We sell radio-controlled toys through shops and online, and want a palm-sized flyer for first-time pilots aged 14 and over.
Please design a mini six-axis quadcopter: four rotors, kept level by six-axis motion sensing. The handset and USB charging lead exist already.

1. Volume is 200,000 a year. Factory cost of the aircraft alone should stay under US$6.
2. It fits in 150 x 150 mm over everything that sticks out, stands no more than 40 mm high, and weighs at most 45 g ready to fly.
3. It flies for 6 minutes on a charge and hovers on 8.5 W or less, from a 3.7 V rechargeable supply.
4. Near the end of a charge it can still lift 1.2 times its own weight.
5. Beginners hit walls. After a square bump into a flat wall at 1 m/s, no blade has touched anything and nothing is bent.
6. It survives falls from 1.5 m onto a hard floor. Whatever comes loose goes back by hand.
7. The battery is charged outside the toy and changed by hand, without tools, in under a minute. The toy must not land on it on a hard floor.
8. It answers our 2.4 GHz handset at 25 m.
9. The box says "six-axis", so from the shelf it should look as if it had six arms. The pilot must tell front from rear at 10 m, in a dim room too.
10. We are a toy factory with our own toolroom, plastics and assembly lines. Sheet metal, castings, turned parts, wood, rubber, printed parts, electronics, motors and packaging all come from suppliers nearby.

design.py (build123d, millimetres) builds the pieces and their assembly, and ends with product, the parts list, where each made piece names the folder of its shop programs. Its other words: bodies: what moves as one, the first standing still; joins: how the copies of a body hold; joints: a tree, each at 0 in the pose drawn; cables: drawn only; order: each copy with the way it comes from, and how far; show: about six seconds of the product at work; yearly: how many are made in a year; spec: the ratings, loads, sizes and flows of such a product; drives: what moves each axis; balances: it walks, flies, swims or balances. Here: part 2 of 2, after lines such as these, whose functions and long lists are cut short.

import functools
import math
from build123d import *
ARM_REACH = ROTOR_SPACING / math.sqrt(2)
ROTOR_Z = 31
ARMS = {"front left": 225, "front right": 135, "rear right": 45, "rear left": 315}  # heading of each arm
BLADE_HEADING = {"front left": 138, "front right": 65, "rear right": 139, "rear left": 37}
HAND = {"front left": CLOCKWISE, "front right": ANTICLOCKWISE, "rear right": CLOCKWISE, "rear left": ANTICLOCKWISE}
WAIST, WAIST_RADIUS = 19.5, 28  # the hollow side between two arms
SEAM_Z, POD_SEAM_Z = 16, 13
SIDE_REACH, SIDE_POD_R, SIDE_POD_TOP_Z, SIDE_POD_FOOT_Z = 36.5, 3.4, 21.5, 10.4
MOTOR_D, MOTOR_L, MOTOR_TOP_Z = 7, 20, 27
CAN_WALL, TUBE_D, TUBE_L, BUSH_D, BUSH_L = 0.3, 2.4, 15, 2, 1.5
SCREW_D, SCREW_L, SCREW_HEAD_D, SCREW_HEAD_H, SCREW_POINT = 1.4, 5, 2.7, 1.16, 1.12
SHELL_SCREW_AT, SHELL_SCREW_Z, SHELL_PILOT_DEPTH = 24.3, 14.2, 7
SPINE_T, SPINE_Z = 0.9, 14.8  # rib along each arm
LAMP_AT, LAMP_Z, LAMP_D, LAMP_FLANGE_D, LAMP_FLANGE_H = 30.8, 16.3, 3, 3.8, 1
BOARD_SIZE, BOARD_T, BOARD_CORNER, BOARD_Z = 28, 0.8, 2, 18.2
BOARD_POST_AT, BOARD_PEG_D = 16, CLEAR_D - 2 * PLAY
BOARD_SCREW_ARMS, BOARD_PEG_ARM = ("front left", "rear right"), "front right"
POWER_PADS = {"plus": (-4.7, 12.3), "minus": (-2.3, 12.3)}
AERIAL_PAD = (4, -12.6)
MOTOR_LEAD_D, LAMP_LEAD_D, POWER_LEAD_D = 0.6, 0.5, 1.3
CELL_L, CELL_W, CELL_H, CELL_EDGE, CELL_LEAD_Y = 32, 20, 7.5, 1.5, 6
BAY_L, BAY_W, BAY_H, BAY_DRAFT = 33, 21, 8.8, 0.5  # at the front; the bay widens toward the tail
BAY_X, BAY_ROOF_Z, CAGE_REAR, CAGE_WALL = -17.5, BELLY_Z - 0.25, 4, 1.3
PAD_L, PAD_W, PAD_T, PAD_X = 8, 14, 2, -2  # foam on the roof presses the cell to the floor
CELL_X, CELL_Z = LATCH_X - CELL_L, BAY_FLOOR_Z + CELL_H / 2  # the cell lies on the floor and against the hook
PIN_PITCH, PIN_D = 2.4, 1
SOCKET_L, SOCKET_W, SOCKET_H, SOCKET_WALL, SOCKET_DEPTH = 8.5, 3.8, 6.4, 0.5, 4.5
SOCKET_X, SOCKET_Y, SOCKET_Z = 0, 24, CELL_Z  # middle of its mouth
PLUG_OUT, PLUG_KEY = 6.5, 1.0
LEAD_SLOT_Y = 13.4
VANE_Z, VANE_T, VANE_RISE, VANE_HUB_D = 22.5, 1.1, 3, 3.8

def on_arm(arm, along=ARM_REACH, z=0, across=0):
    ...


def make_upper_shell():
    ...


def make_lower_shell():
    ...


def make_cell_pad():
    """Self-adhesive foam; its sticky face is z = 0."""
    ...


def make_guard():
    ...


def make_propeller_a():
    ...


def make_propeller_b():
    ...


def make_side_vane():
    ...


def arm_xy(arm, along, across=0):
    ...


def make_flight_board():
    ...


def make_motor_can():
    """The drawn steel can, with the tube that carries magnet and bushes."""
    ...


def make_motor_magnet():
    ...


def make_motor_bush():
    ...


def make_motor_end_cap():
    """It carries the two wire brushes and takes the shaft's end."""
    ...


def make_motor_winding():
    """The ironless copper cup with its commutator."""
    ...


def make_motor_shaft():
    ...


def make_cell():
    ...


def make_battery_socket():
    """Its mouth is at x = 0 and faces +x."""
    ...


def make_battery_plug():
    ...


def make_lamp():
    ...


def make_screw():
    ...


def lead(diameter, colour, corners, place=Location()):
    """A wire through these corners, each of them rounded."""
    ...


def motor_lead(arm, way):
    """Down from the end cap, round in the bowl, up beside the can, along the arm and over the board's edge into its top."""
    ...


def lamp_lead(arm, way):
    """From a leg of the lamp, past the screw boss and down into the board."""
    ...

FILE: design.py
def power_leads(pole, way):
    """The cell's lead to its plug, and the board's pigtail down through the belly and round to the socket."""
    colour, z, (pad_x, pad_y) = "red" if way > 0 else "black", SOCKET_Z + way * PIN_PITCH / 2, POWER_PADS[pole]
    rear, front = CELL_X + CELL_L + 5, SOCKET_X - SOCKET_L - 5
    return [lead(POWER_LEAD_D, colour, [(CELL_X + CELL_L, CELL_LEAD_Y, z), (rear, CELL_LEAD_Y, z), (rear, SOCKET_Y, z), (SOCKET_X + PLUG_OUT, SOCKET_Y, z)]),
            lead(POWER_LEAD_D, colour, [(pad_x, pad_y, BOARD_Z), (pad_x, LEAD_SLOT_Y, SPINE_Z), (pad_x, LEAD_SLOT_Y, z), (front, LEAD_SLOT_Y, z), (front, SOCKET_Y, z), (SOCKET_X - SOCKET_L, SOCKET_Y, z)])]


def aerial():
    """A quarter-wave wire for 2.4 GHz, laid into the left stub."""
    return lead(LAMP_LEAD_D, "grey", [(*AERIAL_PAD, BOARD_Z), (*AERIAL_PAD, SPINE_Z + 0.2), (0, -WAIST, SPINE_Z + 0.4), (0, -SIDE_REACH - 2, POD_SEAM_Z + 1)])


if __name__ == "__main__":
    can, magnet, bush, end_cap, winding, shaft = make_motor_can(), make_motor_magnet(), make_motor_bush(), make_motor_end_cap(), make_motor_winding(), make_motor_shaft()
    guard, vane, lamp, screw = make_guard(), make_side_vane(), make_lamp(), make_screw()
    propeller_a, propeller_b = make_propeller_a(), make_propeller_b()
    motors = [on_arm(arm, z=MOTOR_TOP_Z) for arm in ARMS]
    lamps = [on_arm(arm, LAMP_AT, LAMP_Z) * Rot(0, 180, 90) for arm in ARMS]
    rotor = lambda arm: on_arm(arm, z=ROTOR_Z) * Rot(0, 0, BLADE_HEADING[arm] - ARMS[arm])
    assembly = Compound(children=[
        Location((0, 0, 0)) * make_lower_shell(),  # Lower shell-1
        Location((0, 0, 0)) * make_upper_shell(),  # Upper shell-1
        *[on_arm(arm) * guard for arm in ARMS],  # Guard
        *[Rot(0, 0, heading) * Pos(SIDE_REACH, 0, VANE_Z) * vane for heading in (90, 270)],  # Side vane
        rotor("front left") * propeller_a,  # Front propeller A-1
        rotor("front right") * propeller_b,  # Front propeller B-1
        rotor("rear right") * propeller_a,  # Rear propeller A-1
        rotor("rear left") * propeller_b,  # Rear propeller B-1
        *[place * can for place in motors],  # Motor can
        *[place * magnet for place in motors],  # Motor magnet
        *[place * Pos(0, 0, z) * bush for place in motors for z in (0, BUSH_L - TUBE_L)],  # Motor bush
        *[place * end_cap for place in motors],  # Motor end cap
        *[place * winding for place in motors],  # Motor winding
        *[place * shaft for place in motors],  # Motor shaft
        Location((0, 0, BOARD_Z)) * make_flight_board(),  # Flight board-1
        Location((CELL_X, 0, CELL_Z)) * make_cell(),  # Cell-1
        Pos(BAY_X, 0, BAY_ROOF_Z) * Rot(0, -BAY_DRAFT, 0) * Pos(PAD_X - BAY_X, 0) * make_cell_pad(),  # Cell pad-1
        Location((SOCKET_X, SOCKET_Y, SOCKET_Z)) * make_battery_socket(),  # Battery socket-1
        Location((SOCKET_X, SOCKET_Y, SOCKET_Z)) * make_battery_plug(),  # Battery plug-1
        *[place * lamp for place in lamps[:2]],  # Front lamp
        *[place * lamp for place in lamps[2:]],  # Rear lamp
        *[on_arm(arm, SHELL_SCREW_AT, SHELL_SCREW_Z) * Rot(180, 0, 0) * screw for arm in ARMS],  # Shell screw
        *[on_arm(arm, BOARD_POST_AT, BOARD_Z + BOARD_T) * screw for arm in BOARD_SCREW_ARMS],  # Board screw
    ])

MOTOR = "coreless brushed DC motor 720, 7 x 20 mm, 3.7 V, 45,000 rpm free, 1.6 A at full load, 2.9 A blocked"
RED, WHITE = "#c4161c plastic", "white plastic"
NUMBER = {arm: k + 1 for k, arm in enumerate(ARMS)}
PROPELLER = dict(zip(ARMS, ("Front propeller A-1", "Front propeller B-1", "Rear propeller A-1", "Rear propeller B-1")))
LAMPS = ["Front lamp-1", "Front lamp-2", "Rear lamp-1", "Rear lamp-2"]
ROTOR_SPEED = 21000 * 6
copies = lambda name, count: [f"{name}-{k + 1}" for k in range(count)]
motor_parts = lambda k: [f"Motor {part}-{k}" for part in ("can", "magnet", "end cap", "winding", "shaft")] + [f"Motor bush-{2 * k - 1}", f"Motor bush-{2 * k}"]
spin = lambda *turns: {f"{arm} rotor": 360 * count for arm, count in zip(ARMS, turns)}

product = {
    "name": "Mini six-axis quadcopter",
    "yearly": 200000,
    "pieces": {
        "Lower shell": {"folder": "lower_shell", "material": "ABS", "finish": WHITE},
        "Upper shell": {"folder": "upper_shell", "material": "ABS", "finish": WHITE},
        "Guard": {"folder": "guard", "material": "PP", "finish": RED},
        "Side vane": {"folder": "side_vane", "material": "PP", "finish": RED},
        "Front propeller A": {"folder": "propeller_a", "material": "PA6", "finish": "#dd1c22 plastic"},
        "Front propeller B": {"folder": "propeller_b", "material": "PA6", "finish": "#dd1c22 plastic"},
        "Rear propeller A": {"folder": "propeller_a", "material": "PA6", "finish": WHITE},
        "Rear propeller B": {"folder": "propeller_b", "material": "PA6", "finish": WHITE},
        "Cell pad": {"folder": "cell_pad", "material": "foam", "finish": "black foam"},
        "Flight board": {"folder": "flight_board", "material": "FR4", "finish": "green plastic"},  # solder mask
        "Motor can": {"bought": MOTOR, "material": "steel", "finish": "nickel", "grams": 1.15},
        "Motor magnet": {"bought": MOTOR, "material": "neodymium magnet", "finish": "blackened steel", "grams": 1.35},
        "Motor bush": {"bought": MOTOR, "material": "sintered bronze", "finish": "bronze", "grams": 0.02},
        "Motor end cap": {"bought": MOTOR, "material": "PA6", "finish": WHITE, "grams": 0.08},
        "Motor winding": {"bought": MOTOR, "material": "copper", "finish": "copper", "grams": 0.45},
        "Motor shaft": {"bought": MOTOR, "material": "stainless steel 420", "finish": "stainless steel", "grams": 0.14},
        "Cell": {"bought": "LiPo pouch cell 752030, 3.7 V 300 mAh, 25C (7.5 A), 50C (15 A) in bursts, with protection circuit that trips at 15 A", "material": "foil pouch", "finish": "aluminium", "grams": 8.5},
        "Battery socket": {"bought": "BT2.0 wire socket, 2 pins, polarised, 9 A, 15 A in bursts", "material": "PA6", "finish": WHITE, "grams": 0.25},  # nylon round plated brass
        "Battery plug": {"bought": "BT2.0 wire plug, 2 poles, polarised, 9 A, 15 A in bursts", "material": "PA6", "finish": WHITE, "grams": 0.25},  # nylon round plated brass
        "Front lamp": {"bought": "LED 3", "finish": "#3c78ff plastic"},
        "Rear lamp": {"bought": "LED 3", "finish": "#ff3c28 plastic"},
        "Shell screw": {"bought": f"TAPPING {SCREW_D}x{SCREW_L}"},
        "Board screw": {"bought": f"TAPPING {SCREW_D}x{SCREW_L}"},
    },
    "bodies": {"frame": ["Lower shell-1"], **{f"{arm} rotor": [f"Motor shaft-{k}", f"Motor winding-{k}", PROPELLER[arm]] for arm, k in NUMBER.items()}},
    "joins": [
        ["Upper shell-1", "Lower shell-1", "snap"],
        *[[f"Motor can-{k}", "Lower shell-1", "press"] for k in NUMBER.values()],
        *[[PROPELLER[arm], f"Motor shaft-{k}", "press"] for arm, k in NUMBER.items()],
        *[[name, "Upper shell-1", "snap"] for name in (*copies("Guard", 4), *copies("Side vane", 2))],
        *[[name, "Lower shell-1", "press"] for name in LAMPS],
        ["Cell pad-1", "Lower shell-1", "glue"],  # self-adhesive
        ["Cell-1", "Lower shell-1", "snap"],  # to charge it: hold the tab down, push the cell back through the finger notch, and draw it out by its sides
        ["Battery plug-1", "Battery socket-1", "press"],  # its contacts grip the pins, and it pulls out by hand
    ],
    "joints": [{"name": f"{arm} rotor", "type": "hinge", "on": "frame", "moves": f"{arm} rotor", "at": [*arm_xy(arm, ARM_REACH), MOTOR_TOP_Z], "axis": [0, 0, HAND[arm]]} for arm in ARMS],
    "drives": [{"joint": f"{arm} rotor", "by": [f"Motor can-{k}", f"Motor shaft-{k}"], "rated": 0.0007, "peak": 0.0015, "speed": ROTOR_SPEED, "brake": False} for arm, k in NUMBER.items()],
    "balances": True,  # it flies: 0.70 mN m at 18,000 rpm on each rotor in hover; full throttle lifts 72 g on a fresh cell and 56 g on a spent one
    # Supply rails:
    #   VBAT  from the cell, 4.2 to 3.5 V at rest, behind 0.1 ohm; through plug, socket and two 22 AWG leads to J1, and back through the shunt R7.
    #         3.1 A in hover, 5.7 A at full throttle, 8 A at the drives' peak torque, and 10 A for a moment if all four start from rest:
    #         the cell gives 7.5 A and plug and socket bear 9 A, both 15 A in bursts. The cell's protection circuit is the fuse; it is charged outside.
    #   +2V8  from the regulator U4, 40 mA; VBAT sags to 3.05 V at full throttle on a spent cell. It feeds controller U1, gyro and accelerometer U2,
    #         and radio U3 with its wire aerial on J2, whose far end is free.
    # Motors: 1.27 ohm; 0.95 A each in hover, 1.4 A at full throttle and 3 A blocked, between VBAT and the low-side switches Q1 to Q4 (5 A)
    #         with freewheel diodes D1 to D4, on two 32 AWG leads from the holes M1 to M4.
    # Lamps: 7 to 8 mA each, between VBAT and the switch Q5, on two leads from the holes D5 to D8.
    # There are no brakes or encoders. The plug is the main switch. The controller ramps the throttle, and cuts all motors at zero throttle,
    # lost signal or low voltage, and when R7 shows a blocked rotor for 0.3 s, in which its winding warms by 20 K.
    # Pigtail and aerial are soldered to the loose board; motor and lamp leads are soldered from above once it is screwed down.
    # The leads lie with a little slack, and are drawn without it
    "cables": [
        *[motor_lead(arm, way) for arm in ARMS for way in (1, -1)],
        *[lamp_lead(arm, way) for arm in ARMS for way in (1, -1)],
        *power_leads("plus", 1),
        *power_leads("minus", -1),
        aerial(),
    ],
    "order": [
        {"put": ["Lower shell-1"]},
        {"put": ["Cell pad-1"], "path": [[0, 0, -1], [30, 0, 0]]},
        {"put": LAMPS, "from": [0, 0, 1], "travel": 15},
        *[{"put": motor_parts(k), "from": [0, 0, 1], "travel": 20} for k in NUMBER.values()],
        {"put": ["Flight board-1"], "from": [0, 0, 1], "travel": 20},
        {"put": ["Battery socket-1"], "from": [0, 0, -1], "travel": 12},
        {"put": copies("Board screw", 2), "from": [0, 0, 1], "travel": 15},
        {"put": ["Upper shell-1"], "from": [0, 0, 1], "travel": 30},
        {"put": copies("Shell screw", 4), "from": [0, 0, -1], "travel": 20},
        {"put": copies("Guard", 4), "from": [0, 0, 1], "travel": 20},
        {"put": copies("Side vane", 2), "from": [0, 0, 1], "travel": 15},
        {"put": list(PROPELLER.values()), "from": [0, 0, 1], "travel": 15},
        {"put": ["Cell-1"], "from": [1, 0, 0], "travel": 45},
        {"put": ["Battery plug-1"], "from": [1, 0, 0], "travel": 8},
    ],
    "show": [
        {"light": True, "seconds": 0.5},
        {"move": spin(2, 2, 2, 2), "seconds": 1.5, "steady": True},  # run-up
        {"move": spin(7, 7, 7, 7), "seconds": 1.5, "steady": True},  # climb
        {"move": spin(10, 10, 13, 13), "seconds": 1.5, "steady": True},  # forward: the rear pair runs faster
        {"move": spin(16, 13, 19, 16), "seconds": 1.5, "steady": True},  # turn: one diagonal runs faster
    ],
    "spec": {"size": [133, 133, 33], "grams": 44, "volts": 3.7, "watts": 11, "run_hours": 0.08},
}
